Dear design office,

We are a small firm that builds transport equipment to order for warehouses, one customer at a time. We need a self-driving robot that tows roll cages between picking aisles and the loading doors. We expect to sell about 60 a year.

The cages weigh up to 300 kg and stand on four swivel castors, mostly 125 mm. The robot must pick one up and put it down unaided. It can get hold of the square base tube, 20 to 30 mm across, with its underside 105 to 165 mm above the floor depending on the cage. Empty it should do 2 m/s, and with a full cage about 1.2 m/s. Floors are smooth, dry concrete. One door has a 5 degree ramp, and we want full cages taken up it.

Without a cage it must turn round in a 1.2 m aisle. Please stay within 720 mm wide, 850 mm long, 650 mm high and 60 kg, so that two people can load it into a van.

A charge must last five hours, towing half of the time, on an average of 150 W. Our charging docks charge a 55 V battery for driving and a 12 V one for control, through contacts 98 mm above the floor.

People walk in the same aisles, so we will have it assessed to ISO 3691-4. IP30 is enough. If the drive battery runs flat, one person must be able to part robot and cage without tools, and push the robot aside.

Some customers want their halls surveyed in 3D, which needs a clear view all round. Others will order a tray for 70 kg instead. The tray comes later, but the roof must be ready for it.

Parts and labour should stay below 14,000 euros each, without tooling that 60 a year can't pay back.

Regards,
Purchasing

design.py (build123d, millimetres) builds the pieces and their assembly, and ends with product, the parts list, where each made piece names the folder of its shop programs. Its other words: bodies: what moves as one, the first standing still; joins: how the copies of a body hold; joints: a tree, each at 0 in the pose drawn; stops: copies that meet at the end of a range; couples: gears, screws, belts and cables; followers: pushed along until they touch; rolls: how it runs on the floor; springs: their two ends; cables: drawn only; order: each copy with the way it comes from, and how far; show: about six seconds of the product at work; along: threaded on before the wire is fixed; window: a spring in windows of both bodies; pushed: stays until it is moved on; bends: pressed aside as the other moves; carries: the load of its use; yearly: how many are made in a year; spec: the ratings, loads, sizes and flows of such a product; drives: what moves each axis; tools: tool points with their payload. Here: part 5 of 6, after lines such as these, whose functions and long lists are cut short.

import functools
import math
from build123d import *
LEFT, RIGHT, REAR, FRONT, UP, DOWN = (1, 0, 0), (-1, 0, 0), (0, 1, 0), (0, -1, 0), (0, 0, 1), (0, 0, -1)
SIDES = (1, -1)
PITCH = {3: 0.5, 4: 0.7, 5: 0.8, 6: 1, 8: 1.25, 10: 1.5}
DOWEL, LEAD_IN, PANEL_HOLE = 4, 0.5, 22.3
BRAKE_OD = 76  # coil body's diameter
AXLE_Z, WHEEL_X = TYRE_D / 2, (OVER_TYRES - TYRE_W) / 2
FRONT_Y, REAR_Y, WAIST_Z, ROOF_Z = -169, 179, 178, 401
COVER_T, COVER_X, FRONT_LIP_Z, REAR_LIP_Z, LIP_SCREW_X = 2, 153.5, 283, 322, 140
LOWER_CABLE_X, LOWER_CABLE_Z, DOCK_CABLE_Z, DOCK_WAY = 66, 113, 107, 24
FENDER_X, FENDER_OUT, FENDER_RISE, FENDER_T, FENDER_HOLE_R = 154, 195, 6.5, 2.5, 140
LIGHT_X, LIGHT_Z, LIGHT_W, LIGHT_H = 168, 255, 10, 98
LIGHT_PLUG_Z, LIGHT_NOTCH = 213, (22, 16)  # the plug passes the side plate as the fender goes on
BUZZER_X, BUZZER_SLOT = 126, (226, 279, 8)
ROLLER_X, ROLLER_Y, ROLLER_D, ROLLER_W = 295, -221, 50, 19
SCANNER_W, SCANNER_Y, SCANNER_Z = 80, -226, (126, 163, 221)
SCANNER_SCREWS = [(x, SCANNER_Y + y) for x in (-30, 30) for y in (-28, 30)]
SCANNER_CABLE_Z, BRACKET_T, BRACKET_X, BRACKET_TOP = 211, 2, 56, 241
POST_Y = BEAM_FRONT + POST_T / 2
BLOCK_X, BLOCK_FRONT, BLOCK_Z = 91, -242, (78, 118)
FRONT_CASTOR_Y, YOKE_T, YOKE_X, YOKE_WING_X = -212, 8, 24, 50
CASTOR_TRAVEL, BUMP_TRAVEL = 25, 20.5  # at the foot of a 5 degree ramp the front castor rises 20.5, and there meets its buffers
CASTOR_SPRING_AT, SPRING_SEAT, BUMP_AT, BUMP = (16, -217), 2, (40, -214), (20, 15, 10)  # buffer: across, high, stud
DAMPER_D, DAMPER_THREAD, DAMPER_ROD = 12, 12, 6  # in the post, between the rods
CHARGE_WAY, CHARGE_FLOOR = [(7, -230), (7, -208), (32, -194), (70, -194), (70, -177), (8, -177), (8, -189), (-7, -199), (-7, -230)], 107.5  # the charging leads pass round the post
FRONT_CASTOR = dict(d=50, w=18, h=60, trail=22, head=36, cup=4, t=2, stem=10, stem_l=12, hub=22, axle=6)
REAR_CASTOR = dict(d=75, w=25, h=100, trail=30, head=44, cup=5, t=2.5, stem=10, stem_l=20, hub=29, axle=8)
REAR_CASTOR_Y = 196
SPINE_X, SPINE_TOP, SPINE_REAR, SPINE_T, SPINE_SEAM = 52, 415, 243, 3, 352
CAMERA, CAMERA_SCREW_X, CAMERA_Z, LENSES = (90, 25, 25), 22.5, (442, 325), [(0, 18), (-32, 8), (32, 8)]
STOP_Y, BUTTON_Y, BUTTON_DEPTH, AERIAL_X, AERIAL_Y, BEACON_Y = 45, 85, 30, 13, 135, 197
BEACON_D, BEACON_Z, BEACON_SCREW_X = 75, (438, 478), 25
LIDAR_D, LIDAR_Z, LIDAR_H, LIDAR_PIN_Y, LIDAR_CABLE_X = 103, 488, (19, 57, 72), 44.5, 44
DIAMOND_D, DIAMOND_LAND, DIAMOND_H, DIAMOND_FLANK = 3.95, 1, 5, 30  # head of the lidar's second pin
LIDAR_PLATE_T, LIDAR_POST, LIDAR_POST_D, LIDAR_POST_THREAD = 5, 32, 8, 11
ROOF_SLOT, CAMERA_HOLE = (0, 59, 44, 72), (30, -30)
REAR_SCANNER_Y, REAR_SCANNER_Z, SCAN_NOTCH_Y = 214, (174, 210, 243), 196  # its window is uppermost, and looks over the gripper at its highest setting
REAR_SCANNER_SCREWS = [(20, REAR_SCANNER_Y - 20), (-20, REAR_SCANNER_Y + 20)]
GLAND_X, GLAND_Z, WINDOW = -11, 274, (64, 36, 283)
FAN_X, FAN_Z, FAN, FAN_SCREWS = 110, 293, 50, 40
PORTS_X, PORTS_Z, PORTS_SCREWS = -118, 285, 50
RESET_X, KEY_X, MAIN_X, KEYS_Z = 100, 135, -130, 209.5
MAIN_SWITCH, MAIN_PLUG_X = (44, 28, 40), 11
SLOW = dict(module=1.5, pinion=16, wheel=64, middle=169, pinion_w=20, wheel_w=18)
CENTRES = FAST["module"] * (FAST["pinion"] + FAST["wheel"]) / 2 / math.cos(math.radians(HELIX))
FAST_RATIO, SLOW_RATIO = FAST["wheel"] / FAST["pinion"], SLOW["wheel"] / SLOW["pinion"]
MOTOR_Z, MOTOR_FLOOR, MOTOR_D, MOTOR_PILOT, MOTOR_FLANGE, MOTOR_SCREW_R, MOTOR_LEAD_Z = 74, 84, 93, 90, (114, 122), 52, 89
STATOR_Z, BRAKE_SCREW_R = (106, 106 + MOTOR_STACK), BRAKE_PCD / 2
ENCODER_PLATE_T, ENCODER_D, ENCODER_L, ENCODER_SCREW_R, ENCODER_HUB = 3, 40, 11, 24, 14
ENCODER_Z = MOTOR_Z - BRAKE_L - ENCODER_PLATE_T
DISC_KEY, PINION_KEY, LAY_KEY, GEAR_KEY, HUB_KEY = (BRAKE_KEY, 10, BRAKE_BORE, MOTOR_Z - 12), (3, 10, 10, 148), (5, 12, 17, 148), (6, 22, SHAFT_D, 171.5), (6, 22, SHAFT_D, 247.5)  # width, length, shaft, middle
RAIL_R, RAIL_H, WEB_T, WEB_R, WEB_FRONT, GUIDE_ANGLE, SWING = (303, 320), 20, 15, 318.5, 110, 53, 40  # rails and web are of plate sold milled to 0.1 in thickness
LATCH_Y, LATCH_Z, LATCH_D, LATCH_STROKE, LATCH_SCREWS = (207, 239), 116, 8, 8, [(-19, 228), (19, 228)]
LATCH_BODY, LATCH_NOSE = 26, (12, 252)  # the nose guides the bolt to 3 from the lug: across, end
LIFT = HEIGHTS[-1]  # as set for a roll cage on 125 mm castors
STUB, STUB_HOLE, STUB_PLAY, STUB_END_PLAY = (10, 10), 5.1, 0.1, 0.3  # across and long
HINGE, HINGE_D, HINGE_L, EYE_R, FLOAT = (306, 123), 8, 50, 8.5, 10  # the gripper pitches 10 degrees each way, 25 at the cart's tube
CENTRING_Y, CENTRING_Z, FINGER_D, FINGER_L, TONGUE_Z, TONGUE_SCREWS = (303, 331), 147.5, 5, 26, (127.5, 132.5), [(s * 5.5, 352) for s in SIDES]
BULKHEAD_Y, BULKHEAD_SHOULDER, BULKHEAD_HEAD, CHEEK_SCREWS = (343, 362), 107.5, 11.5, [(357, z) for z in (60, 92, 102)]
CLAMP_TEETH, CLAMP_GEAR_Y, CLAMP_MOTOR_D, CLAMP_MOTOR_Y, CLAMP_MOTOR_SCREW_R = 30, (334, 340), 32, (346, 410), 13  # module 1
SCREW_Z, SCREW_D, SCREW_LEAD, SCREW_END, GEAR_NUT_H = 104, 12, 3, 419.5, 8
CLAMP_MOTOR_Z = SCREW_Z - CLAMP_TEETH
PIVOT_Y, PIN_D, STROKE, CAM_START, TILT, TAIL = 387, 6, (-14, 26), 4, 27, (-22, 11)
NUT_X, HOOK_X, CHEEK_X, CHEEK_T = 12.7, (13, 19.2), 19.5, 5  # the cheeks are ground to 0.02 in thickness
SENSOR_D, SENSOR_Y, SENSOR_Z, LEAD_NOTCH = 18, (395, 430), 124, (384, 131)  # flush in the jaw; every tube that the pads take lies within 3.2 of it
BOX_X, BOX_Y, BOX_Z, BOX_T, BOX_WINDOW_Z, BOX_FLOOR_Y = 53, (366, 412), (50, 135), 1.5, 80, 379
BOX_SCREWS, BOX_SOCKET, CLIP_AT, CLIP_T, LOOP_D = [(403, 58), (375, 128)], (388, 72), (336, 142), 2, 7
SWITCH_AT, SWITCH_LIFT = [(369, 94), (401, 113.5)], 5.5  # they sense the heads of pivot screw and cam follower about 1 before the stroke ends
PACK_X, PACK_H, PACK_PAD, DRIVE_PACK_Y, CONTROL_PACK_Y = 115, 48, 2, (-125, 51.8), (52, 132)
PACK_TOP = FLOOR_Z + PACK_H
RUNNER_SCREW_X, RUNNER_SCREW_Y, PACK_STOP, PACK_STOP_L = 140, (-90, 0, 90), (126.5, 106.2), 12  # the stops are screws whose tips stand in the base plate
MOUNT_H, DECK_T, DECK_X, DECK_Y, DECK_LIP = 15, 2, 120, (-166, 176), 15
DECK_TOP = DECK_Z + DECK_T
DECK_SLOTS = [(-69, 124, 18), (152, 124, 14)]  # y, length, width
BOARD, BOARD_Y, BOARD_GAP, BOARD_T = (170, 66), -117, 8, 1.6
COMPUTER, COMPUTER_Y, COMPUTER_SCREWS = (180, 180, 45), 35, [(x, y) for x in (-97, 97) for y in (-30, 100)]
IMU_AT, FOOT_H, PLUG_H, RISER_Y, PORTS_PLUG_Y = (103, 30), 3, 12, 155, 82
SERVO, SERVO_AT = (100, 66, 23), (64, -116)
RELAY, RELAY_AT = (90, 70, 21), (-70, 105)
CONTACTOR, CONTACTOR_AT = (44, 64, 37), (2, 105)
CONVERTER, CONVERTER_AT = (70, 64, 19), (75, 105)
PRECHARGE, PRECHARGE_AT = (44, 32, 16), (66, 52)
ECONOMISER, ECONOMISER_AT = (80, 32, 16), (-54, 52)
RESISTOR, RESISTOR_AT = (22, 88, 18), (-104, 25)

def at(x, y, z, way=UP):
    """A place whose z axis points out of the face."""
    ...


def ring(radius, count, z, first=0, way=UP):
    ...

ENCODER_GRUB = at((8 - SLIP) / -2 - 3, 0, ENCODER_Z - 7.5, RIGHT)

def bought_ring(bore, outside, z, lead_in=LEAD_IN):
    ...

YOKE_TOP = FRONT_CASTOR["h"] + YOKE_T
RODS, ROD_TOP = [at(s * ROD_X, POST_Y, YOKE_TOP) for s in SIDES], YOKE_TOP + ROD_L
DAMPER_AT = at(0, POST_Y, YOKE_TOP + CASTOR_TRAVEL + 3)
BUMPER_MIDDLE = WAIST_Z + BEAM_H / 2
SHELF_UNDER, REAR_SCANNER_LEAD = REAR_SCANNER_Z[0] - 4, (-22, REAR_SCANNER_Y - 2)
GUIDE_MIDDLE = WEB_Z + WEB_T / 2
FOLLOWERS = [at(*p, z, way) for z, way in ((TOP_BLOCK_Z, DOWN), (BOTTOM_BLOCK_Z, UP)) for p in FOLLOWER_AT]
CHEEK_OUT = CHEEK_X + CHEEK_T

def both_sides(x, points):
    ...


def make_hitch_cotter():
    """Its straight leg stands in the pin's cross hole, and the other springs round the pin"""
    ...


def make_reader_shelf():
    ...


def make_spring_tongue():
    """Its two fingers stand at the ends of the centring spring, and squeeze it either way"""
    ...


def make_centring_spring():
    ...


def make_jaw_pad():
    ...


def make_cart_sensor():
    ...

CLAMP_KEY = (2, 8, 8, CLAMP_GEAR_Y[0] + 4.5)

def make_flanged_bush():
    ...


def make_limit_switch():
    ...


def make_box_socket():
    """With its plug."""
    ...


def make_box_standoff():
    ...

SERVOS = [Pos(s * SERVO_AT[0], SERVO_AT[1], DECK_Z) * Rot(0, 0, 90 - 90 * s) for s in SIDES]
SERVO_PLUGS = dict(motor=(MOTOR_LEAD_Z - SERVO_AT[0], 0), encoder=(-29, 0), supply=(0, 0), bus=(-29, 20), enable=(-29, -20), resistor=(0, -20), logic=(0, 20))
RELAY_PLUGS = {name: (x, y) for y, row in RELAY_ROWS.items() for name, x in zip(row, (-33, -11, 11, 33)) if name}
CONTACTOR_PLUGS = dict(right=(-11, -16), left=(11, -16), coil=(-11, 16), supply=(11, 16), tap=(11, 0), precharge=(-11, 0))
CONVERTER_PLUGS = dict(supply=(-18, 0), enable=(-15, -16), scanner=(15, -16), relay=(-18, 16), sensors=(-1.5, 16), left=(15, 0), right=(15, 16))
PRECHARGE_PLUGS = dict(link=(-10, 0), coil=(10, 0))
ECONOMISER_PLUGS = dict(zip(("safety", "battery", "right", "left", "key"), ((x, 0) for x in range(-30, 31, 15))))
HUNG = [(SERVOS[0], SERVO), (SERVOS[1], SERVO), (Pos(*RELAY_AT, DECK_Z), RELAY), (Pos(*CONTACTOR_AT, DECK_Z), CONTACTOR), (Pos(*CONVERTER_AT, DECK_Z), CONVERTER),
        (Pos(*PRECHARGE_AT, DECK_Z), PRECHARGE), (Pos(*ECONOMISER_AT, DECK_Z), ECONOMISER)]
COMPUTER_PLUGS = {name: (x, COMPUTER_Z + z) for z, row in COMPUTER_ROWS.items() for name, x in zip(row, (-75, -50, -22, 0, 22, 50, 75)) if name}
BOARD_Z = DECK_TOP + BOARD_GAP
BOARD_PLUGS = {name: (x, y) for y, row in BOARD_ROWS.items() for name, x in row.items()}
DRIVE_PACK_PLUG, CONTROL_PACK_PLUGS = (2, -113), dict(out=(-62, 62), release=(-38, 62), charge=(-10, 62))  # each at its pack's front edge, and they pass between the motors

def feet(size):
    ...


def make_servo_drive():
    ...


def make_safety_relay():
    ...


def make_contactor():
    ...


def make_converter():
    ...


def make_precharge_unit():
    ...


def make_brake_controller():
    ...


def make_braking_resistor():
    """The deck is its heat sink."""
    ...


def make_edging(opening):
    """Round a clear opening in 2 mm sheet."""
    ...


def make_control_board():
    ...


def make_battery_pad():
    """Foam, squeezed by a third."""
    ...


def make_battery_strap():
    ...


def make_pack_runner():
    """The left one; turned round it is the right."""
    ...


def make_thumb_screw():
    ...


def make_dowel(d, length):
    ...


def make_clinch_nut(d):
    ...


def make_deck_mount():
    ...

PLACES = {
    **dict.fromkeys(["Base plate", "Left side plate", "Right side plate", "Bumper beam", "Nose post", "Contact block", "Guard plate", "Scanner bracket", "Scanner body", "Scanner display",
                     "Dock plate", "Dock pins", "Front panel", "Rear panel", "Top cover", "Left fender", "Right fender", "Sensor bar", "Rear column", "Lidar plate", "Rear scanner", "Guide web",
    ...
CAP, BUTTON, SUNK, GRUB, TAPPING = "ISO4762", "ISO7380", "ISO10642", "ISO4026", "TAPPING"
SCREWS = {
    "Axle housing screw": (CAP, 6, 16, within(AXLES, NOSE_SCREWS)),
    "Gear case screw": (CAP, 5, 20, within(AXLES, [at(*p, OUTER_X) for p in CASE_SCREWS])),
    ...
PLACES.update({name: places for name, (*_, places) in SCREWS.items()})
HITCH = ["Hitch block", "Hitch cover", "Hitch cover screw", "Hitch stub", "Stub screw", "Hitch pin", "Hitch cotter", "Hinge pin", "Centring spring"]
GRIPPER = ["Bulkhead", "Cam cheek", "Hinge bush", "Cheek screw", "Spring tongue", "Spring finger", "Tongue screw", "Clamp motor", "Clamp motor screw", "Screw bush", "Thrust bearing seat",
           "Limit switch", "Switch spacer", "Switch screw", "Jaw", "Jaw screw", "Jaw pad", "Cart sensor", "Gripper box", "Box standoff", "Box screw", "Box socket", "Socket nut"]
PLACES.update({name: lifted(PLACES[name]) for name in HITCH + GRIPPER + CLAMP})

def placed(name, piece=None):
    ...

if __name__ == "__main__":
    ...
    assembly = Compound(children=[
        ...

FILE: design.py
        *placed("Hitch cotter", make_hitch_cotter()),  # Hitch cotter
        *placed("Hinge pin", make_dowel(HINGE_D, HINGE_L)),  # Hinge pin
        *placed("Hinge bush", make_flanged_bush()),  # Hinge bush
        *placed("Spring tongue", make_spring_tongue()),  # Spring tongue
        *placed("Spring finger", make_dowel(FINGER_D, FINGER_L)),  # Spring finger
        *placed("Centring spring", make_centring_spring()),  # Centring spring
        *placed("Reader shelf", make_reader_shelf()),  # Reader shelf
        *placed("Cart sensor", make_cart_sensor()),  # Cart sensor
        *placed("Jaw pad", make_jaw_pad()),  # Jaw pad
        *placed("Switch spacer", bought_ring(3.2, 6, (0, SWITCH_LIFT), 0)),  # Switch spacer
        *placed("Limit switch", make_limit_switch()),  # Limit switch
        *placed("Box standoff", make_box_standoff()),  # Box standoff
        *placed("Box socket", make_box_socket()),  # Box socket
        *placed("Battery pad", make_battery_pad()),  # Battery pad
        *placed("Battery strap", make_battery_strap()),  # Battery strap
        *placed("Pack runner", make_pack_runner()),  # Pack runner
        *placed("Thumb screw", make_thumb_screw()),  # Thumb screw
        *placed("Deck mount", make_deck_mount()),  # Deck mount
        *placed("Front slot edging", make_edging(SlotOverall(*DECK_SLOTS[0][1:]))),  # Front slot edging
        *placed("Rear slot edging", make_edging(SlotOverall(*DECK_SLOTS[1][1:]))),  # Rear slot edging
        *placed("Window edging", make_edging(RectangleRounded(WINDOW[0] - 2, WINDOW[1] - 2, 5))),  # Window edging
        *placed("Clinch nut", make_clinch_nut(3)),  # Clinch nut
        *placed("Board standoff", bought_ring(3, 4.2, (0, DECK_T + BOARD_GAP), 0)),  # Board standoff
        *placed("Control board", make_control_board()),  # Control board
        *placed("Servo drive", make_servo_drive()),  # Servo drive
        *placed("Safety relay", make_safety_relay()),  # Safety relay
        *placed("Contactor", make_contactor()),  # Contactor
        *placed("Converter", make_converter()),  # Converter
        *placed("Precharge unit", make_precharge_unit()),  # Precharge unit
        *placed("Brake controller", make_brake_controller()),  # Brake controller
        *placed("Braking resistor", make_braking_resistor()),  # Braking resistor
        *placed("Axle housing screw"),  # Axle housing screw
        *placed("Gear case screw"),  # Gear case screw
        *placed("Motor screw"),  # Motor screw
        *placed("Brake screw"),  # Brake screw
        *placed("Encoder screw"),  # Encoder screw
        *placed("Encoder set screw"),  # Encoder set screw
        *placed("Wheel stud"),  # Wheel stud
        *placed("Hub screw"),  # Hub screw
        *placed("Rim bolt"),  # Rim bolt
        *placed("Face screw"),  # Face screw
        *placed("Inset screw"),  # Inset screw
        *placed("Base screw"),  # Base screw
        *placed("Bar screw"),  # Bar screw
        *placed("Beam screw"),  # Beam screw
        *placed("Post screw"),  # Post screw
        *placed("Tie screw"),  # Tie screw
        *placed("Block screw"),  # Block screw
        *placed("Guard screw"),  # Guard screw
        *placed("Dock screw"),  # Dock screw
        *placed("Bumper screw"),  # Bumper screw
        *placed("Strip screw"),  # Strip screw
        *placed("Roller bolt"),  # Roller bolt
        *placed("Scanner screw"),  # Scanner screw
        *placed("Bracket screw"),  # Bracket screw
        *placed("Lower cover screw"),  # Lower cover screw
        *placed("Lip screw"),  # Lip screw
        *placed("Rear panel screw"),  # Rear panel screw
        *placed("Fender screw"),  # Fender screw
        *placed("Tray screw"),  # Tray screw
        *placed("Column screw"),  # Column screw
        *placed("Seam screw"),  # Seam screw
        *placed("Front camera screw"),  # Front camera screw
        *placed("Rear camera screw"),  # Rear camera screw
        *placed("Rear scanner screw"),  # Rear scanner screw
        *placed("Beacon screw"),  # Beacon screw
        *placed("Lidar plate screw"),  # Lidar plate screw
        *placed("Lidar post screw"),  # Lidar post screw
        *placed("Lidar screw"),  # Lidar screw
        *placed("Fan screw"),  # Fan screw
        *placed("Ports screw"),  # Ports screw
        *placed("Web screw"),  # Web screw
        *placed("Rail screw"),  # Rail screw
        *placed("Buffer screw"),  # Buffer screw
        *placed("Bridge screw"),  # Bridge screw
        *placed("Latch screw"),  # Latch screw
        *placed("Carriage screw"),  # Carriage screw
        *placed("Carriage corner screw"),  # Carriage corner screw
        *placed("Tongue screw"),  # Tongue screw
        *placed("Cheek screw"),  # Cheek screw
        *placed("Clamp motor screw"),  # Clamp motor screw
        *placed("Reader screw"),  # Reader screw
        *placed("Shelf screw"),  # Shelf screw
        *placed("Switch screw"),  # Switch screw
        *placed("Jaw screw"),  # Jaw screw
        *placed("Box screw"),  # Box screw
        *placed("Clip screw"),  # Clip screw
        *placed("Stub screw"),  # Stub screw
        *placed("Hitch cover screw"),  # Hitch cover screw
        *placed("Runner screw"),  # Runner screw
        *placed("Pack stop screw"),  # Pack stop screw
        *placed("Deck screw"),  # Deck screw
        *placed("Unit screw"),  # Unit screw
        *placed("Computer screw"),  # Computer screw
        *placed("Board screw"),  # Board screw
    ])


# ---------------------------------------------------------------- pieces

AL, AL_SHEET, STAINLESS, GEAR_STEEL, C45 = "aluminium 6061-T6", "aluminium 5052-H32", "stainless steel 304", "alloy steel 42CrMo4", "steel C45"
WHITE, BLACK, BLACK_AL, CLEAR_AL = "white paint", "black plastic", "#1c1c1e anodised aluminium", "aluminium"
MADE = {
    (AL, BLACK_AL): ["Base plate", "Left side plate", "Right side plate", "Cross bar", "Bumper beam", "Lidar post", "Hitch block"],
    (AL, CLEAR_AL): ["Nose post", "Guard plate", "Lidar plate", "Gear case", "Axle housing", "Motor housing", "Rotor hub", "Guide web", "Guide rail", "Castor bridge", "Carriage top block",
                     "Carriage bottom block", "Bulkhead", "Jaw", "Reader shelf", "Pack runner"],
    (AL_SHEET, WHITE): ["Front panel", "Rear panel", "Top cover"],
    (AL_SHEET, "black paint"): ["Lower cover", "Rim half", "Hitch cover"],
    (AL_SHEET, "#3a3d40 anodised aluminium"): ["Bumper plate"],
    (AL_SHEET, CLEAR_AL): ["Deck", "Battery strap"],
    (STAINLESS, "stainless steel"): ["Carriage side", "Gripper box", "Hub flange", "Spring tongue"],
    ("mild steel S235", "blackened steel"): ["Castor yoke", "Tie plate"],
    ("steel DC01", "black paint"): ["Scanner bracket"],
    ("steel DC01", "zinc steel"): ["Encoder plate"],
    (GEAR_STEEL, "steel"): ["Motor pinion", "Layshaft", "Layshaft gear", "Output gear", "Output shaft"],
    (C45, "steel"): ["Rotor shaft", "Bearing spacer", "Clamp gear"],
    (C45, "zinc steel"): ["Wheel hub", "Hook"],
    ("wear steel 450 HB", "blackened steel"): ["Cam cheek"],
    ("spring steel", "blackened steel"): ["Castor spring", "Centring spring"],
    ("acetal (POM)", BLACK): ["Contact block", "Bumper strip"],
    ("PA12", WHITE): ["Left fender", "Right fender"],
    ("PA12", "black paint"): ["Sensor bar", "Rear column", "Wheel inset"],
    ("ABS", "white plastic"): ["Wheel face"],
    ("rubber NBR", "black rubber"): ["Case gasket", "Jaw pad"],
    ("foam", "dark grey foam"): ["Battery pad"],
    ("FR4", "green"): ["Control board"],
}

def bought(name, finish, grams=None, material=None, threads=(), **more):
    entry = dict(bought=name, finish=finish, grams=grams, material=material, threads=list(threads), **more)
    return {key: value for key, value in entry.items() if value}


def threads(places, d, depth, male=False, pitch=None):
    return [{"male": male, "d": d, "pitch": pitch or PITCH[d], "from": tuple(p.position), "to": tuple((p * Pos(0, 0, -depth)).position)} for p in places]


def unit(name, **parts):
    """The pieces of one bought unit; each is (finish, grams, material, threads)."""
    return {piece.replace("_", " "): bought(name, *entry) for piece, entry in parts.items()}


def hung(name, grams, finish, size):
    return bought(name, finish, grams, "aluminium and plastic", threads([at(*p, 0) for p in feet(size)], 3, 8))


def castor(end, c, load, grams):
    name, stem = f"swivel castor {c['d']} x {c['w']}, stem M{c['stem']} x {c['stem_l']}, {load} kg", threads([at(0, 0, c["stem_l"])], c["stem"], c["stem_l"], True)
    return {f"{end} castor head": bought(name, "zinc steel", grams[0], "steel", stem), f"{end} castor fork": bought(name, "zinc steel", grams[1], "steel"),
            f"{end} castor wheel": bought(name, "black plastic", grams[2], "polyurethane")}


TOP = [Location()]
PIECES = {
    **{name: {"folder": name.lower().replace(" ", "_"), "material": material, "finish": finish} for (material, finish), names in MADE.items() for name in names},
    **{name: {"bought": f"{kind} {'' if kind == TAPPING else 'M'}{d}x{length}"} for name, (kind, d, length, _) in SCREWS.items()},
    "Lidar screw": bought("button head screw 1/4-20 UNC x 1/2", "steel", 4, "steel", threads(TOP, 6.35, 12.7, True, 1.27)),
    **{f"{name} bearing {part}": {"bought": f"BEARING {size}"} for name, size in (("Motor", 6001), ("Layshaft", 6901), ("Axle", 6204)) for part in ("inner", "outer")},
    **{name: bought(f"parallel key DIN6885 A {key[0]} x {key[0]} x {key[1]}, steel C45", "bright steel", None, C45)
       for name, key in (("Pinion key", PINION_KEY), ("Brake key", DISC_KEY), ("Layshaft key", LAY_KEY), ("Gear key", GEAR_KEY), ("Hub key", HUB_KEY), ("Clamp key", CLAMP_KEY))},
    **{name: {"bought": size} for name, size in (("Case dowel", "ISO2338 4x16"), ("Base dowel", "ISO2338 4x12"), ("Lidar pin", "ISO2338 4x10"), ("Web dowel", "ISO2338 4x20"), ("Rail dowel", "ISO2338 4x50"),
                                                 ("Hinge pin", "ISO2338 8x50"), ("Spring finger", "ISO2338 5x26"), ("Damper nut", "ISO10511 M4"), ("Wheel nut", "ISO7040 M8"), ("Rim nut", "ISO7040 M6"),
                                                 ("Roller nut", "ISO7040 M6"), ("Castor nut", "ISO7040 M10"), ("Column insert", "INSERT M4x6"), ("Clinch nut", "CLINCH M3"), ("Board standoff", "STANDOFF M3x10"))},
    **unit("frameless torque motor 85 x 13, bore 51, 1.4 N m, Hall sensors", Motor_stator=("steel", 164, "laminated silicon steel"), Motor_windings=("copper", 168, "copper, potted"),
           Motor_rotor=("nickel", 120, "steel ring with neodymium magnets"), Motor_leads=("green", 3.5, "copper wire in ptfe, glass-epoxy board")),
    **unit("spring-applied brake 2 N m, 24 V, bore 10, 76 x 37, flange", Brake_body=("zinc steel", 638, "mild steel S235"), Brake_plate=("nitrided grey steel", 126, "mild steel S235"),
           Brake_disc=("black linings", 53, "steel hub, aluminium disc with linings"), Brake_leads=("red silicone", 0.3, "copper wire in silicone")),
    **unit("hollow shaft encoder 40, bore 8, 1024 lines, 5 V", Encoder_case=(BLACK, 30, "PBT"), Encoder_disc=("brass", 10, "brass", threads([ENCODER_GRUB], 3, 3))),
    "Shaft seal": bought("rotary shaft seal 25 x 47 x 7, type A, nbr", "black rubber", 17, "rubber"),
    "Shaft circlip": bought("shaft circlip DIN 471 20 x 1.2, groove 19 x 1.3", "blackened steel", 1.3, "spring steel"),
    "Bore circlip": bought("bore circlip DIN 472 47 x 1.75, groove 49.5 x 1.85", "blackened steel", 6.5, "spring steel"),
    "Diamond pin": bought(f"diamond locating pin, shank {DOWEL} m6 x {LIDAR_PLATE_T}, head {DIAMOND_D} x {DIAMOND_H}, lands {DIAMOND_LAND}", "steel", 0.8, "hardened steel"),
    "Hub washer": bought("heavy washer DIN 6340 M8, 23 x 4", "blackened steel", 11, "steel"),
    "Tyre": bought("foam-filled tyre 390 x 80 for a 12 inch rim, 100 kg", "black rubber", 1600, "rubber"),
    **castor("Front", FRONT_CASTOR, 80, (40, 62, 38)),
    **castor("Rear", REAR_CASTOR, 75, (60, 118, 101)),
    **unit("guide roller 50 x 19, polyurethane on a ball bearing, bore 6", Roller_hub=("steel", 45, "steel"), Roller_wheel=("dark grey plastic", 30, "polyurethane")),
    **unit("flanged cam follower 19 on a needle bearing, stud M6", Follower_stud=("steel", 14, "hardened steel", threads(TOP, 6, 12, True)), Follower_roller=("steel", 24, "hardened steel")),
    **unit("safety laser scanner 80 x 80 x 95, 24 V 6 W, two OSSD outputs, switched fields", Scanner_body=("#e8b90f plastic", 640, "aluminium", threads([at(*p, SCANNER_Z[2]) for p in SCANNER_SCREWS], 4, 8)),
           Scanner_display=(BLACK, 20, "PC"), Scanner_window=(BLACK, 140, "PC")),
    **unit("docking contact unit, 10 sprung pins, 63 V 10 A", Dock_plate=(BLACK, 15, "PBT"), Dock_pins=("gold", 12, "brass")),
    **unit("3D lidar 103 x 72, 16 channels, 24 V 8 W", Lidar_base=(CLEAR_AL, 300, "aluminium", threads([at(0, 0, 0, DOWN)], 6.35, 9, pitch=1.27)), Lidar_window=("#15191f plastic", 430, "PC"), Lidar_cap=(CLEAR_AL, 100, "aluminium")),
    **unit("LED flashing beacon 75, 12 V 3 W", Beacon_base=(BLACK, 80, "ABS", threads([at(s * BEACON_SCREW_X, 0, SPINE_TOP, DOWN) for s in SIDES], 4, 10)), Beacon_lens=("#fff0dc plastic", 60, "PC")),
    **unit("low emergency stop button with a metal collar, 22 mm, 40 mm head, 2 NC", Stop_button_body=("chrome", 42, "zinc", threads(TOP, 22, 13, True, 1.5)), Stop_button_head=("red plastic", 14, "PA6")),
    **unit("fan 50 x 50 x 10, 12 V 1 W", Fan_frame=(BLACK, 14, "PBT"), Fan_rotor=(BLACK, 6, "PBT")),
    **unit("bistable solenoid bolt 8 x 8 stroke, two coils 12 V 30 W for 0.2 s, 12 N, a magnet holds it at either end, two position switches", Latch_solenoid=("zinc steel", 120, "steel"), Latch_bolt=("steel", 18, "steel")),
    **unit("hydraulic damper M12 x 1, stroke 25, a steady 60 N from 10 mm/s on the way in, free on the way out",
           Damper_body=("blackened steel", 36, "steel", threads([at(0, 0, ROD_TOP - DAMPER_AT.position.Z)], DAMPER_D, DAMPER_THREAD, True, 1)),
           Damper_rod=("bright steel", 11, "hardened steel", threads([at(0, 0, YOKE_TOP - YOKE_T - DAMPER_AT.position.Z)], 4, 6.5, True))),
    **unit("brushless planetary gear motor 32 mm, 12 V, 27:1, 220 rpm, 0.8 N m, driver with tacho output built in, IP30", Clamp_motor=("steel", 240, "steel", threads(ring(CLAMP_MOTOR_SCREW_R, 4, CLAMP_MOTOR_Y[0], 45, DOWN), 3, 7)),
           Clamp_motor_shaft=("steel", 12, "steel")),
    **unit("lead screw Tr12x3 with machined end and bronze trunnion nut", Lead_screw=("steel", 55, C45, threads([at(0, 0, CLAMP_GEAR_Y[0])], 8, GEAR_NUT_H, True)),
           Lead_nut=("bronze", 48, "bronze", threads(both_sides(NUT_X, [(PIVOT_Y, SCREW_Z)]), 5, 6.2))),
    **unit("thrust ball bearing F8-16M, 8 x 16 x 5", Thrust_bearing_seat=("steel", 3, "bearing steel"), Thrust_bearing_washer=("steel", 1.5, "bearing steel")),
    "Gear nut": bought("all-metal lock nut M8 x 8", "zinc steel", 6, "steel", threads([at(0, 0, GEAR_NUT_H)], 8, GEAR_NUT_H)),
    **dict.fromkeys(["Screw bush", "Hinge bush"], bought("wrapped composite flanged bush 8 x 10 x 5.5, flange 15", "bronze", 1.7, "steel, lined with PTFE")),
    **unit("miniature cam follower 10 x 6 on a needle bearing, stud M5", Cam_stud=("steel", 3.5, "hardened steel", threads(TOP, 5, 6, True)), Cam_roller=("steel", 2.3, "hardened steel")),
    "Guide rod": bought("shoulder screw 10 x 100, M8, ISO 7379", "bright steel", 75, "hardened steel", threads(TOP, 8, 13, True)),
    "Rod bush": bought("wrapped composite bush 10 x 12 x 15", "bronze", 3.9, "steel, lined with PTFE"),
    "Castor buffer": bought("rubber buffer 20 x 15 with a stud M6 x 10", "black rubber", 10, "rubber", threads(TOP, 6, BUMP[2], True)),
    "Cart sensor": bought("inductive proximity switch M18 x 1, 35 long, flush, range 12 mm, 12 V, PNP, IP30", "nickel", 35, "brass", threads(TOP, SENSOR_D, SENSOR_Y[1] - SENSOR_Y[0], True, 1)),
    "Hitch stub": bought("round standoff 10 x 10, tapped M5, stainless", "stainless steel", 4.6, STAINLESS, threads([at(0, 0, 0, DOWN)], 5, STUB[1])),
    "Hitch pin": bought("hitch pin 8 x 104 with knob and cross hole", "stainless steel", 55, STAINLESS),
    "Hitch cotter": bought("spring cotter clip 2 mm for an 8 mm pin", "zinc steel", 2, "spring steel", flexible=True),
    "Thumb screw": bought("knurled thumb screw M5 x 12", "zinc steel", 10, "steel", threads(TOP, 5, PACK_STOP_L, True)),
    "Switch spacer": bought(f"spacer sleeve 3.2 x 6 x {SWITCH_LIFT}", "nickel", 1, "brass"),
    "Pivot screw": bought("shoulder screw 6 x 12, M5 x 5.5", "blackened steel", 6, "steel", threads([at(0, 0, -12)], 5, 5.5, True)),
    "Limit switch": bought("inductive proximity switch 10 x 20 x 6, range 2.5 mm, 12 V, PNP, IP30", "orange plastic", 5, "PBT"),
    "Tape reader": bought("absolute magnetic tape reader, gap 0.1 to 1.2, 5 V", "blue plastic", 15, "zinc"),
    "Magnetic tape": bought("absolute magnetic tape 10 x 1.3, self-adhesive", "black rubber", 30, "ferrite rubber"),
    "Box socket": bought("M16 hybrid panel socket with plug, 2 poles of 10 A and 8 of 1.5 A", "nickel", 45, "brass", threads(TOP, 16, 8, True, 1.5)),
    "Socket nut": bought("panel nut M16 x 1.5", "nickel", 3, "brass", threads([at(0, 0, 4)], 16, 4, pitch=1.5)),
    "Box standoff": bought("hexagon standoff M3 x 27, male and female", "nickel", 5, "brass", threads(TOP, 3, CHEEK_T - 0.5, True) + threads([at(0, 0, BOX_X - BOX_T - CHEEK_OUT)], 3, 8)),
    "Cable clip": bought("nylon P-clip 7", BLACK, 1, "PA6"),
    "Cable gland": bought("cable gland M12 x 1.5", BLACK, 4, "PA6", threads(TOP, 12, 8, True, 1.5)),
    "Gland nut": bought("panel nut M12 x 1.5", "nickel", 2, "brass", threads([at(0, 0, 4)], 12, 4, pitch=1.5)),
    "Grommet": bought("rubber grommet for a 20 mm hole, 20 x 15, 2 mm panel", "black rubber", 2, "rubber"),
    "Scanner grommet": bought("slit rubber grommet for a 12 mm hole, 12 x 8, 2 mm panel", "black rubber", 1, "rubber"),
    "Reader grommet": bought("rubber grommet for a 6 mm hole, 6 x 4, 3 mm panel", "black rubber", 0.5, "rubber"),
    "Front slot edging": bought("rubber edging for 2 mm sheet, 290 long", "black rubber", 3, "rubber"),
    "Rear slot edging": bought("rubber edging for 2 mm sheet, 280 long", "black rubber", 3, "rubber"),
    "Window edging": bought("rubber edging for 2 mm sheet, 190 long", "black rubber", 2, "rubber"),
    "Swing buffer": bought("rubber bush 15 x 15, bonded to a steel sleeve with bore 6.4", "black rubber", 6, "rubber and steel"),
    "Deck mount": bought("rubber buffer mount 15 x 15 M4, stud 10 mm and tapped hole", "black rubber", 8, "rubber and steel", threads(TOP, 4, 10, True) + threads([at(0, 0, MOUNT_H)], 4, 5)),
    "Light bar": bought("RGB LED light bar 98 x 10, 12 V 2 W", "#d2f5e8 plastic", 8, "PC"),
    "Camera": bought("colour and depth camera 90 x 25 x 25, USB, 5 V 3 W", "dark grey paint", 72, "aluminium", threads([at(s * CAMERA_SCREW_X, 0, -CAMERA[2], DOWN) for s in SIDES], 3, 7)),
    "Rear scanner": bought("laser scanner 50 x 50 x 70, 24 V 4 W", BLACK, 130, "PC", threads([at(*p, REAR_SCANNER_Z[0], DOWN) for p in REAR_SCANNER_SCREWS], 3, 7)),
    "Power button": bought("latching push button 22 mm, 12 V, 1 NO", BLACK, 25, "PA6", threads(TOP, 22, 13, True, 1.5)),
    "Reset button": bought("lit push button 22 mm, 24 V, 1 NO", "blue plastic", 25, "PA6", threads(TOP, 22, 13, True, 1.5)),
    "Key switch": bought("key switch 22 mm, 2 NO", "chrome", 45, "zinc", threads(TOP, 22, 13, True, 1.5)),
    "Main switch": bought("battery isolator switch 22 mm, two poles, 80 V DC 50 A, lockable", "red plastic", 110, "PA6", threads([at(0, 0, 8)], 22, 8, True, 1.5)),
    "Button nut": bought("panel nut M22 x 1.5", "grey plastic", 4, "PA6", threads([at(0, 0, 6)], 22, 6, pitch=1.5)),
    "Aerial": bought("dual-band folding aerial with bulkhead socket", BLACK, 15, "TPE", threads(TOP, 6, 9, True, 0.75)),
    "Aerial nut": bought("panel nut M6 x 0.75", "brass", 0.5, "brass", threads([at(0, 0, 2)], 6, 2, pitch=0.75)),
    "Service ports": bought("panel coupler, Ethernet and two USB", BLACK, 30, "PBT", threads([at(s * PORTS_SCREWS / 2, 0, -COVER_T) for s in SIDES], 3, 7)),
    "Buzzer": bought("buzzer 16 x 41, 12 V 1 W, self-adhesive", BLACK, 10, "ABS"),
    "Drive battery": bought("lithium-ion battery 55 V 650 Wh, protected by its BMS board, with thermistor and 40 A fuse", "#24508f plastic", 3400, "cells in an ABS case"),
    "Control battery": bought("lithium-ion battery 12 V 240 Wh, protected by its BMS board, with thermistor and 15 A fuse", "#24508f plastic", 1500, "cells in an ABS case"),
    "Computer": bought("computer with 170 x 170 board, 3 GHz, 16 GB, CAN, 12 V 28 W", "dark grey paint", 1200, "aluminium"),
    "Inertial unit": bought("nine-axis inertial unit, USB", "orange plastic", 20, "aluminium"),
    "Servo drive": hung("servo drive 80 V, 15 A, 30 A peak, CAN, 24 V logic supply 2 W, safe torque off, speed and ready outputs, brake chopper", 280, "blue paint", SERVO),
    "Safety relay": hung("configurable safety controller 24 V with speed monitoring, six outputs of 2 A, two relay contacts of 6 A", 240, "yellow plastic", RELAY),
    "Contactor": hung("DC contactor 80 V 60 A with mirror contact, coil 24 V, 2 W held", 250, BLACK, CONTACTOR),
    "Precharge unit": hung("precharge unit 80 V: relay with 24 V coil, and 33 ohm 25 W resistor", 50, BLACK, PRECHARGE),
    "Brake controller": hung("two-channel brake controller 24 V 1 A, holding at 12 V after 0.3 s, with a step-up release input for 12 V", 70, BLACK, ECONOMISER),
    "Converter": hung("DC converter 36 to 75 V to 24 V, 75 W, with 3 A input fuse and remote enable", 150, CLEAR_AL, CONVERTER),
    "Braking resistor": bought("aluminium-housed braking resistor 8 ohm 60 W, 3 kJ a pulse, with thermal switch", CLEAR_AL, 70, "aluminium"),
}


# ---------------------------------------------------------------- bodies and joints

def copies(*names, side=None):
    """The copies of these pieces; side 0 is the left half of each and 1 the right."""
    found = []
    for name in names:
        every = [f"{name}-{k + 1}" for k in range(len(PLACES[name]))]
        found += every if side is None else every[side * len(every) // 2:(side + 1) * len(every) // 2]
    return found


def joined(how, first, second):
    """Joins each copy of the first piece to the copy of the second that carries it."""
    many, few = (copies(names) if isinstance(names, str) else names for names in (first, second))
    return [[copy, few[k * len(few) // len(many)], how] for k, copy in enumerate(many)]


def hinge(name, on, point, axis, **more):
    return {"name": name, "type": "hinge", "on": on, "moves": name, "at": point, "axis": axis, **more}


def slide(name, on, point, axis, travel, **more):
    return {**hinge(name, on, point, axis, range=travel, **more), "type": "slide"}


HANDS, SIDE_PLATES = ("left", "right"), copies("Left side plate", "Right side plate")
BODIES = {"frame": copies("Base plate")}
JOINTS, COUPLES, DRIVES = [], [], []
for k, (hand, s) in enumerate(zip(HANDS, SIDES)):
    wheel, layshaft, rotor = f"{hand} wheel", f"{hand} layshaft", f"{hand} rotor"
    BODIES[wheel] = copies("Output shaft", "Output gear", "Gear key", "Hub key", "Bearing spacer", "Axle bearing inner", "Shaft circlip", "Wheel hub", "Wheel stud", "Hub washer", "Hub screw", "Tyre",
                           "Rim half", "Rim bolt", "Rim nut", "Wheel face", "Face screw", "Wheel inset", "Inset screw", "Hub flange", "Wheel nut", side=k)
    BODIES[layshaft] = copies("Layshaft", "Layshaft gear", "Layshaft key", "Layshaft bearing inner", side=k)
    BODIES[rotor] = copies("Rotor shaft", "Rotor hub", "Motor rotor", "Motor pinion", "Pinion key", "Brake key", "Brake disc", "Encoder disc", "Encoder set screw", "Motor bearing inner", side=k)
    BODIES[f"{hand} roller"] = copies("Roller wheel", side=k)
    JOINTS += [hinge(wheel, "frame", (s * WHEEL_X, 0, AXLE_Z), LEFT), hinge(layshaft, "frame", (s * SLOW["middle"], 0, AXLE_Z + CENTRES), LEFT),
               hinge(rotor, "frame", (s * STATOR_Z[1], 0, AXLE_Z), LEFT), hinge(f"{hand} roller", "frame", (s * ROLLER_X, ROLLER_Y, BUMPER_MIDDLE), UP)]
    COUPLES += [{"follows": layshaft, "drive": wheel, "ratio": -SLOW_RATIO, "between": copies("Layshaft", "Output gear", side=k)},
                {"follows": rotor, "drive": layshaft, "ratio": -FAST_RATIO, "between": copies("Motor pinion", "Layshaft gear", side=k)}]
    DRIVES += [{"joint": wheel, "by": copies("Motor stator", "Motor rotor", side=k), "rated": 26, "peak": 73, "speed": 588, "brake": True}]  # 1.4 and 3.9 N m x 20 x 0.94; 2 m/s
for end, c, y, on in (("front", FRONT_CASTOR, FRONT_CASTOR_Y, "castor spring"), ("rear", REAR_CASTOR, REAR_CASTOR_Y, "frame")):
    BODIES[f"{end} swivel"], BODIES[f"{end} castor"] = copies(f"{end.title()} castor fork"), copies(f"{end.title()} castor wheel")
    JOINTS += [hinge(f"{end} swivel", on, (0, y, c["h"]), UP), hinge(f"{end} castor", f"{end} swivel", (0, y + c["trail"], c["d"] / 2), LEFT)]
for k, place in enumerate(FOLLOWERS, 1):
    BODIES[f"follower {k}"] = [f"Follower roller-{k}"]
    JOINTS += [hinge(f"follower {k}", "swing", tuple(place.position), UP)]
for k, place in enumerate(PLACES["Cam roller"], 1):
    BODIES[f"cam roller {k}"] = [f"Cam roller-{k}"]
    JOINTS += [hinge(f"cam roller {k}", "hook", tuple(place.position), LEFT)]
BODIES.update({
    "castor spring": copies("Castor yoke", "Guide rod", "Front castor head", "Damper rod", "Damper nut"),
    "swing": copies("Carriage top block", "Carriage bottom block", "Carriage side", "Carriage screw", "Carriage corner screw", "Follower stud", "Reader shelf", "Shelf screw",
                    "Tape reader", "Reader screw", "Reader grommet", "Cable clip", "Clip screw", *HITCH),
    "pitch": copies(*GRIPPER),
    "clamp": copies("Lead nut", "Pivot screw"),
    "hook": copies("Hook", "Cam stud"),
    "lead screw": copies("Lead screw", "Thrust bearing washer", "Gear nut") + copies("Clamp gear", "Clamp key", side=0),
    "clamp rotor": copies("Clamp motor shaft") + copies("Clamp gear", "Clamp key", side=1),
    "latch": copies("Latch bolt"),
    "stop button": copies("Stop button head"),
    "fan": copies("Fan rotor"),
})
JOINTS = [
    slide("castor spring", "frame", (0, POST_Y, YOKE_TOP), UP, (0, CASTOR_TRAVEL)),
    slide("latch", "frame", (0, LATCH_Y[1], LATCH_Z), FRONT, (0, LATCH_STROKE)),
    hinge("swing", "frame", (0, 0, GUIDE_MIDDLE), UP, range=(-SWING, SWING), after={"latch": LATCH_STROKE}, holds_by=["Latch bolt-1", "Carriage top block-1"]),  # latched without a cart, free with one
    hinge("pitch", "swing", (0, HINGE[0], HINGE[1] + LIFT), LEFT, range=(-FLOAT, FLOAT), holds_by="load"),  # level on its spring without a cart, and follows the cart's tube with one
    slide("clamp", "pitch", (0, PIVOT_Y, SCREW_Z + LIFT), REAR, STROKE),
    hinge("hook", "clamp", (0, PIVOT_Y, SCREW_Z + LIFT), RIGHT, range=(-1, TILT + 1)),
    hinge("lead screw", "pitch", (0, BULKHEAD_Y[1], SCREW_Z + LIFT), REAR),
    hinge("clamp rotor", "pitch", (0, BULKHEAD_Y[1], CLAMP_MOTOR_Z + LIFT), REAR),
    slide("stop button", "frame", (0, STOP_Y, SPINE_TOP), DOWN, (0, 4)),
    hinge("fan", "frame", (FAN_X, REAR_Y, FAN_Z), REAR),
    *JOINTS,
]
COUPLES += [{"follows": "lead screw", "drive": "clamp", "ratio": -360 / SCREW_LEAD, "between": copies("Lead screw", "Lead nut"), "unit": True},
            {"follows": "clamp rotor", "drive": "lead screw", "ratio": -1, "between": copies("Clamp gear")[::-1]}]
DRIVES += [{"joint": "clamp", "by": copies("Clamp motor", "Clamp motor shaft"), "rated": 550, "peak": 1000, "speed": 11},  # 0.8 N m, 3 mm lead, a third of it useful
           {"joint": "latch", "by": copies("Latch solenoid", "Latch bolt"), "rated": 12, "peak": 12, "speed": 100}]  # one coil for each way; it frees 50 N of side load

# Machine screws, castor stems, follower studs and the cart sensor go in with thread locker; the axle housings' flanges and screws with anaerobic sealant.
# Each gear case is packed with grease.
JOINS = [
    *joined("glue", "Motor stator", "Motor housing"), *joined("glue", "Motor rotor", "Rotor hub"), *joined("press", "Rotor hub", "Rotor shaft"), *joined("press", "Motor pinion", "Rotor shaft"),
    *joined("press", "Motor bearing inner", "Rotor shaft"),
    *joined("glue", copies("Motor bearing outer")[::2], "Motor housing"),
    *joined("press", "Layshaft gear", "Layshaft"), *joined("press", copies("Layshaft bearing inner")[::2], "Layshaft"), *joined("glue", copies("Layshaft bearing inner")[1::2], "Layshaft"),
    *joined("press", copies("Layshaft bearing outer")[1::2], SIDE_PLATES),
    *joined("press", "Axle bearing inner", "Output shaft"), *joined("press", "Shaft seal", "Axle housing"),
    *joined("snap", "Bore circlip", "Axle housing"), *joined("snap", "Shaft circlip", "Output shaft"),  # set with pliers
    *joined("press", "Case dowel", SIDE_PLATES), *joined("press", "Base dowel", SIDE_PLATES), *joined("press", "Web dowel", "Guide web"), *joined("press", "Rail dowel", "Guide web"),
    *joined("press", copies("Lidar pin", "Diamond pin"), "Lidar plate"), *joined("press", "Screw bush", "Bulkhead"), *joined("press", "Hinge bush", "Cam cheek"),
    *joined("press", "Spring finger", "Spring tongue"), *joined("press", "Rod bush", "Nose post"),
    *joined("press", "Clinch nut", "Deck"), *joined("press", "Board standoff", "Deck"),  # the sheet flows into their knurls
    *joined("press", "Column insert", "Rear column"),  # knurled, and melted in
    *joined("glue", ["Clamp gear-2"], "Clamp motor shaft"),  # retaining compound; the key carries the torque
    *joined("glue", "Light bar", copies("Left fender", "Right fender")), *joined("glue", "Buzzer", "Front panel"), *joined("glue", "Jaw pad", "Jaw"), *joined("glue", "Magnetic tape", "Guide web"),
    *joined("glue", "Battery pad", "Battery strap"), *joined("press", "Hinge pin", "Hitch block"), *joined("snap", "Hitch cotter", "Hitch pin"),
]


# ---------------------------------------------------------------- cables
# 55 V (63 full), 30 A: drive battery > main switch (both poles) > contactor > both servo drives > motors (9 A, 26 A peak each); Hall leads share the motor cable, encoders have their own.
#   The precharge unit lies across the contactor: its 33 ohm fill the drives' links with 1.9 A at most, for 0.5 s before the contactor closes.
#   What a full battery doesn't take back, the right drive's chopper puts into the braking resistor.
# 12 V, 10.5 A peak: control battery > control board > computer (5 A fuse); gripper motor (3 A, 5.5 A peak, 6.3 A fuse) or one of the latch's coils (2.5 A for 0.2 s, 2 A slow fuse), through the safety controller's contacts;
#   converter's enable, beacon, light bars, buzzer, fan and the gripper's three switches and tape reader (2.5 A fuse). Each light bar has a four-core cable: plus, and the three colours.
#   The gripper's cable has two cores of 0.75 mm2 for the motor, and eleven for the rest; the tape reader's lead is spliced into it under the clip. The joints at the gripper's socket are sleeved.
# 24 V, 2.4 A peak: live side of the contactor > converter > front scanner, computer's supply for lidar and rear scanner, both drives' logic,
#   and safety controller > contactor coil, precharge relay, drive enables and brake controller > both brakes (0.6 A each to open, 0.3 A at 12 V to hold).
# Stop: on the stop button or the front scanner, the safety controller opens the gripper's and latch's supply at once, lets the drives ramp down at 2 m/s2 at most, then drops their enables and closes the brakes.
#   Clamp and latch stay as they are. Only the stop button drops the contactor too; the reset button then restarts, if the mirror contact, in the coil's lead, reports it open.
#   The drives' logic stays on, and with it CAN and the encoder counts. The controller also closes the brakes when a drive isn't ready, or the computer parks.
#   Each enable lead brings back its drive's ready and speed signals; by that speed, and through the scanner's lead, it picks the scanner's field, the shortest for docking and backing away.
# Release: the key switch lets the brake controller open both brakes from the control battery, and through that controller's lead it locks the drives out, so that the robot can be pushed with its drive battery flat or switched off.
#   To part it from a cart without any power, unplug the gripper, and draw the hitch pin and its cotter by hand.
# Grip: the board reads the motor's current and tacho and the cart sensor, and ends the stroke at 3 A; the two limit switches guard the ends.
#   It draws the latch before the clamp closes, and shoots it only with the hook open and the swing central. The latch's switches report both ends, and the robot tows only with the bolt drawn. While a cart is gripped, the computer bars the ramp.
# Data: cameras, inertial unit, rear scanner, lidar, aerials, safety controller and service ports go to the computer; CAN runs on to the drives, which report the drive battery's voltage as the board does the other's.
# Charging: the charger is in the dock. Its pins feed each battery's charge socket, which the BMS keeps dead off the dock.
# Five hours, on 85 % of each battery: 204 Wh for 39 W (computer 28, cameras 6, lights 2, flashing beacon, fan and board 1 each) last 5.2 h;
#   552 Wh for 109 W last 5.1 h: 35 W at 24 V (scanners and lidar 18, brakes 7.2, drives' logic 4, controllers 4, coil 2) are 38 W before the converter, and the wheels take 71 W,
#   half of the time 106 W (350 kg at 1.2 m/s, 2 % rolling loss, 78 % efficient) and half of it 36 W (empty at 2 m/s, 55 % efficient).


def run(d, *corners, body="frame"):
    """Points along straight stretches with round bends."""
    corners, radius = [Vector(c) for c in corners], 3.4 * d
    ways = [(b - a).normalized() for a, b in zip(corners, corners[1:])]
    points = [(corners[0], ways[0])]
    for corner, before, after in zip(corners[1:], ways, ways[1:]):
        half = math.radians(before.get_angle(after)) / 2
        bend = [(corner - before * radius * math.tan(half), before), (corner + after * radius * math.tan(half), after)]
        if half > 0.3:
            bend.insert(1, (corner + (after - before).normalized() * radius * (1 / math.cos(half) - 1), (before + after).normalized()))
        points += [(point, way) for point, way in bend if (point - points[-1][0]).dot(way) > 0.5]
    points = [p for p in points if (corners[-1] - p[0]).length > 0.5] + [(corners[-1], ways[-1])]
    return [[body, [round(v, 2) for v in point], [round(v, 3) for v in way]] for point, way in points]


def cable(d, colour, *corners, body="frame"):
    return {"d": d, "finish": f"{colour} plastic", "through": run(d, *corners, body=body)}


def plug(place, size, socket, level):
    """A plug under the deck, and the point below it at that level."""
    tip = (place * Pos(*socket, -FOOT_H - size[2] - PLUG_H)).position
    return [tuple(tip), (tip.X, tip.Y, level)]


def servo(k, name, level):
    return plug(SERVOS[k], SERVO, SERVO_PLUGS[name], level)[::-1]


def relay(name, level):
    return plug(*HUNG[2], RELAY_PLUGS[name], level)


def contactor(name, level):
    return plug(*HUNG[3], CONTACTOR_PLUGS[name], level)


def converter(name, level):
    return plug(*HUNG[4], CONVERTER_PLUGS[name], level)


def precharge(name, level):
    return plug(*HUNG[5], PRECHARGE_PLUGS[name], level)


def economiser(name, level):
    return plug(*HUNG[6], ECONOMISER_PLUGS[name], level)


def main_switch(s, ahead):
    x = MAIN_X + s * MAIN_PLUG_X
    return [(x, ahead, KEYS_Z), (x, REAR_Y - COVER_T - MAIN_SWITCH[2] - PLUG_H, KEYS_Z)]


def board(name, level):
    x, y = BOARD_PLUGS[name]
    return [(x, y + BOARD_Y, level), (x, y + BOARD_Y, BOARD_Z + BOARD_T + 4)]


def computer(name, behind=RISER_Y):
    x, z = COMPUTER_PLUGS[name]
    return [(x, behind, z), (x, COMPUTER_Y + COMPUTER[1] / 2 + PLUG_H, z)]


def down_to_computer(name, level):
    return [(COMPUTER_PLUGS[name][0], RISER_Y, level), *computer(name)]


SLOT_Y, REAR_SLOT_Y, PACK_PLUG_Z = DECK_SLOTS[0][0], DECK_SLOTS[1][0], PACK_TOP + PLUG_H
SCANNER_BACK, ENCODER_X, BRAKE_X = SCANNER_Y + SCANNER_W / 2 + 6, ENCODER_Z - 7, MOTOR_Z - 21.4
SOCKET_IN, SOCKET_Y, SOCKET_Z, SWITCH_X = BOX_X - 8, BOX_SOCKET[0], BOX_SOCKET[1] + LIFT, CHEEK_OUT + SWITCH_LIFT + 3
KEY_TIP_Y, LIGHT_TIP_Y = REAR_Y - BUTTON_DEPTH - PLUG_H, FRONT_Y - FENDER_RISE + FENDER_T + 3 + PLUG_H
LOOP_X, LOOP_Y, CHARGE_Z, SENSOR_LEAD_Z = 100, 385, (CHARGE_FLOOR + 2.8, CHARGE_FLOOR + 7.8), LEAD_NOTCH[1] + LIFT + 1
CABLES = [
    cable(7, "orange", (*DRIVE_PACK_PLUG, PACK_PLUG_Z), (*DRIVE_PACK_PLUG, 178), (2, -30, 178), (8, 20, 156), (8, 84, 156), (MAIN_X - MAIN_PLUG_X, 84, 156), *main_switch(-1, 84)),
    cable(7, "orange", *main_switch(1, 97)[::-1], (MAIN_X + MAIN_PLUG_X, 97, 150), (-70, 121, 150), *contactor("supply", 150)[::-1]),
    cable(3, "orange", *contactor("precharge", 183), (20, 63, 183), *precharge("link", 186)[::-1]),
    cable(3, "yellow", *relay("precharge", 187), (-30, 64, 187), (20, 64, 191), *precharge("coil", 204)[::-1]),
    cable(3, "red", *converter("left", 166), (70, 60, 152), (64, 40, 149), (64, -50, 150), (64, -96, 185), servo(0, "logic", 0)[1]),
    cable(3, "red", *converter("right", 172), (46, 60, 146), (-64, 30, 146), (-80, -75, 146), (-80, -136, 175), *servo(1, "logic", 195)),
    cable(6, "orange", *contactor("left", 168), (22, 50, 168), (22, -50, 168), *servo(0, "supply", 168)),
    cable(6, "orange", *contactor("right", 168), (-22, 50, 168), (-22, -50, 168), *servo(1, "supply", 168)),
    *[cable(6.5, "orange", (s * MOTOR_LEAD_Z, -37.5, AXLE_Z), *servo(k, "motor", AXLE_Z)) for k, s in enumerate(SIDES)],
    *[cable(3, "grey", (s * ENCODER_X, -ENCODER_D / 2 - 6, AXLE_Z), *servo(k, "encoder", AXLE_Z)) for k, s in enumerate(SIDES)],
    cable(4, "white", (RESISTOR_AT[0] - 5, RESISTOR_AT[1] - RESISTOR[1] / 2 + 8, DECK_TOP + 10), (RESISTOR_AT[0] - 5, SLOT_Y, DECK_TOP + 10), (-53, SLOT_Y, DECK_TOP + 10), (-53, SLOT_Y, 203), *servo(1, "resistor", 203)),
    cable(4, "red", *relay("brakes", 205), *economiser("safety", 205)[::-1]),
    cable(3, "red", (*CONTROL_PACK_PLUGS["release"], PACK_PLUG_Z), (*CONTROL_PACK_PLUGS["release"], 168), *economiser("battery", 190)[::-1]),
    cable(3, "red", *economiser("left", 214), (-10, 68, 214), (25, 68, 200), (BRAKE_X, 68, AXLE_Z), (BRAKE_X, BRAKE_OD / 2 + 14.7, AXLE_Z)),
    cable(3, "red", *economiser("right", 214), (-BRAKE_X, 78, 214), (-BRAKE_X, 78, AXLE_Z - 2), (-BRAKE_X, BRAKE_OD / 2 + 14.7, AXLE_Z)),
    cable(3, "yellow", *relay("left enable", 204), (-14, 52, 204), (-14, -60, 204), (14, -100, 204), *servo(0, "enable", 204)),
    cable(3, "yellow", *relay("right enable", 200), (-21, 48, 200), (-21, -60, 200), *servo(1, "enable", 200)),
    cable(3, "yellow", *relay("coil", 192), *contactor("coil", 192)[::-1]),
    cable(4, "red", *converter("relay", 205), (35, 143, 205), (-30, 143, 205), *relay("supply", 205)[::-1]),
    cable(3, "red", *converter("sensors", 185), (0, REAR_SLOT_Y, 185), *computer("sensor supply", REAR_SLOT_Y)),
    cable(4, "yellow", (0, STOP_Y, SPINE_TOP - 44 - PLUG_H), (0, STOP_Y, 343), (-58, REAR_SLOT_Y, 343), (-58, REAR_SLOT_Y, 198), *relay("stop", 198)[::-1]),
    cable(4, "yellow", *relay("gripper", 185), (-112, 58, 185), (-112, 58, 249), (-104, 10, 250), (-20, -44, 249), (-20, SLOT_Y, 249), (-20, SLOT_Y, 300), *board("stop", 300)),
    cable(3, "violet", *relay("bus", 204), (-50, REAR_SLOT_Y, 204), *computer("safety", REAR_SLOT_Y)),
    cable(4, "yellow", (RESET_X, KEY_TIP_Y, KEYS_Z), (RESET_X, 122, KEYS_Z), (RESET_X, 122, 160), *relay("reset", 160)[::-1]),
    cable(4, "yellow", (KEY_X, KEY_TIP_Y, KEYS_Z), (KEY_X, 110, KEYS_Z), (KEY_X, 110, 173), (60, 70, 173), (-10, 70, 173), (-30, 60, 186), economiser("key", 0)[0]),

    cable(3, "red", (1.8, SCANNER_BACK, SCANNER_CABLE_Z + 1), (1.8, -155, SCANNER_CABLE_Z + 1), (8, -120, 212), (8, 50, 212), (60, 72, 202), *converter("scanner", 202)[::-1]),
    cable(3, "yellow", (-1.8, SCANNER_BACK, SCANNER_CABLE_Z + 1), (-1.8, -155, SCANNER_CABLE_Z + 1), (-8, -120, 212), (-8, 50, 212), (-24, 75, 208), *relay("scanner", 208)[::-1]),
    cable(3, "green", (0, SCANNER_BACK, SCANNER_CABLE_Z - 2), (0, SLOT_Y, SCANNER_CABLE_Z - 2), (0, SLOT_Y, 313), *down_to_computer("scanner", 313)),
    cable(5, "red", *[(x, y, CHARGE_Z[0]) for x, y in ((3, BLOCK_FRONT), (3, -203), (26, -189.5), (LOWER_CABLE_X - 2, -189.5), (LOWER_CABLE_X - 2, DRIVE_PACK_Y[0] - PLUG_H))]),
    cable(4, "red", (-3, BLOCK_FRONT, CHARGE_Z[0]), (-3, -226, CHARGE_Z[0]), *[(x, y, CHARGE_Z[1]) for x, y in ((-2, -204), (22, -189.5), (LOWER_CABLE_X, -189.5), (LOWER_CABLE_X, -144))], (LOWER_CABLE_X, -144, 152),
          (-10, -60, 152), (-10, 0, 152), (-10, 35, 168), (*CONTROL_PACK_PLUGS["charge"], 168), (*CONTROL_PACK_PLUGS["charge"], PACK_PLUG_Z)),
    cable(5, "red", (*CONTROL_PACK_PLUGS["out"], PACK_PLUG_Z), (*CONTROL_PACK_PLUGS["out"], 172), (-103, 62, 172), (-104, 54, 245), (-96, 24, 245), (-36, -30, 243), (-36, SLOT_Y, 241), (-36, SLOT_Y, 300), *board("battery", 300)),
    cable(3, "orange", *contactor("tap", 190), *converter("supply", 190)[::-1]),
    cable(3, "red", *converter("enable", 208), (40, 58, 208), (40, 58, 246), (40, 20, 246), (52, -10, 246), (52, SLOT_Y, 246), (52, SLOT_Y, 294), *board("converter", 294)),
    cable(3, "violet", *computer("bus", REAR_SLOT_Y)[::-1], (50, REAR_SLOT_Y, 244), (32, 141, 244), (32, -73, 244), (32, -73, 206), *servo(0, "bus", 206)),
    cable(3, "violet", *servo(0, "bus", 200)[::-1], *servo(1, "bus", 200)),
    cable(4, "black", (-LATCH_BODY / 2, 213, 112), (-30, 213, 112), (-30, 170, LOWER_CABLE_Z), (-LOWER_CABLE_X, 170, LOWER_CABLE_Z), (-LOWER_CABLE_X, 141, LOWER_CABLE_Z), (-LOWER_CABLE_X, 141, 155),
          (36, REAR_SLOT_Y, 175), (36, REAR_SLOT_Y, 317), *board("latch", 317)),
    cable(3, "black", (0, BUTTON_Y, SPINE_TOP - BUTTON_DEPTH - PLUG_H), (0, BUTTON_Y, 352), *board("button", 352)),
    cable(4, "red", *board("computer", 325)[::-1], *down_to_computer("power", 325)),
    cable(3, "grey", *board("usb", 321)[::-1], *down_to_computer("board", 321)),
    cable(4, "black", (CAMERA_HOLE[0], -37, CAMERA_Z[0] - CAMERA[1] / 2), (*CAMERA_HOLE, 410), (*CAMERA_HOLE, 333), *down_to_computer("camera", 333)),
    cable(3, "grey", (*IMU_AT, DECK_TOP + 11 + PLUG_H), (*IMU_AT, 295), (IMU_AT[0], RISER_Y, 295), *computer("inertial")),
    cable(5, "black", (LIDAR_CABLE_X, BEACON_Y, LIDAR_Z), (LIDAR_CABLE_X, BEACON_Y, 390), (22, 203, 345), (22, 203, COMPUTER_PLUGS["lidar"][1]), computer("lidar")[1]),
    cable(4, "black", (0, 226, CAMERA_Z[1] - CAMERA[1] / 2), *computer("rear camera", 226)),
    cable(4, "green", (*REAR_SCANNER_LEAD, REAR_SCANNER_Z[0]), (*REAR_SCANNER_LEAD, 154), (REAR_SCANNER_LEAD[0], REAR_Y + 4.5, 154), *computer("rear scanner", REAR_Y + 4.5)),
    *[cable(2, "black", (s * AERIAL_X, AERIAL_Y + 3, 407.5), (s * AERIAL_X, 192, 404), (s * 22, 192, 330), *computer(f"{hand} aerial", 192)) for hand, s in zip(HANDS, SIDES)],
    cable(3, "black", (0, BEACON_Y, SPINE_TOP - PLUG_H), (0, BEACON_Y, 360), (11, BEACON_Y, 330), (11, BEACON_Y, 283), (11, RISER_Y, 283), (11, RISER_Y, 329), *board("beacon", 329)),
    cable(3, "black", (FAN_X + 13, REAR_Y - COVER_T - 10, FAN_Z + 23), (FAN_X + 13, -100, FAN_Z + 23), *board("fan", 305)),
    *[cable(4, "black", (s * LIGHT_X, LIGHT_TIP_Y, LIGHT_PLUG_Z), (s * LIGHT_X, -140, LIGHT_PLUG_Z), (s * LIGHT_X, -140, 300), *board(f"{hand} light", 300)) for hand, s in zip(HANDS, SIDES)],
    cable(3, "black", (BUZZER_X, FRONT_Y + 12, 278), (BUZZER_X, -128, 278), (95, -128, 292), *board("buzzer", 292)),
    cable(4, "blue", (PORTS_X, REAR_Y - COVER_T - 20, PORTS_Z), (PORTS_X, PORTS_PLUG_Y, PORTS_Z), (-COMPUTER[0] / 2 - PLUG_H, PORTS_PLUG_Y, PORTS_Z)),
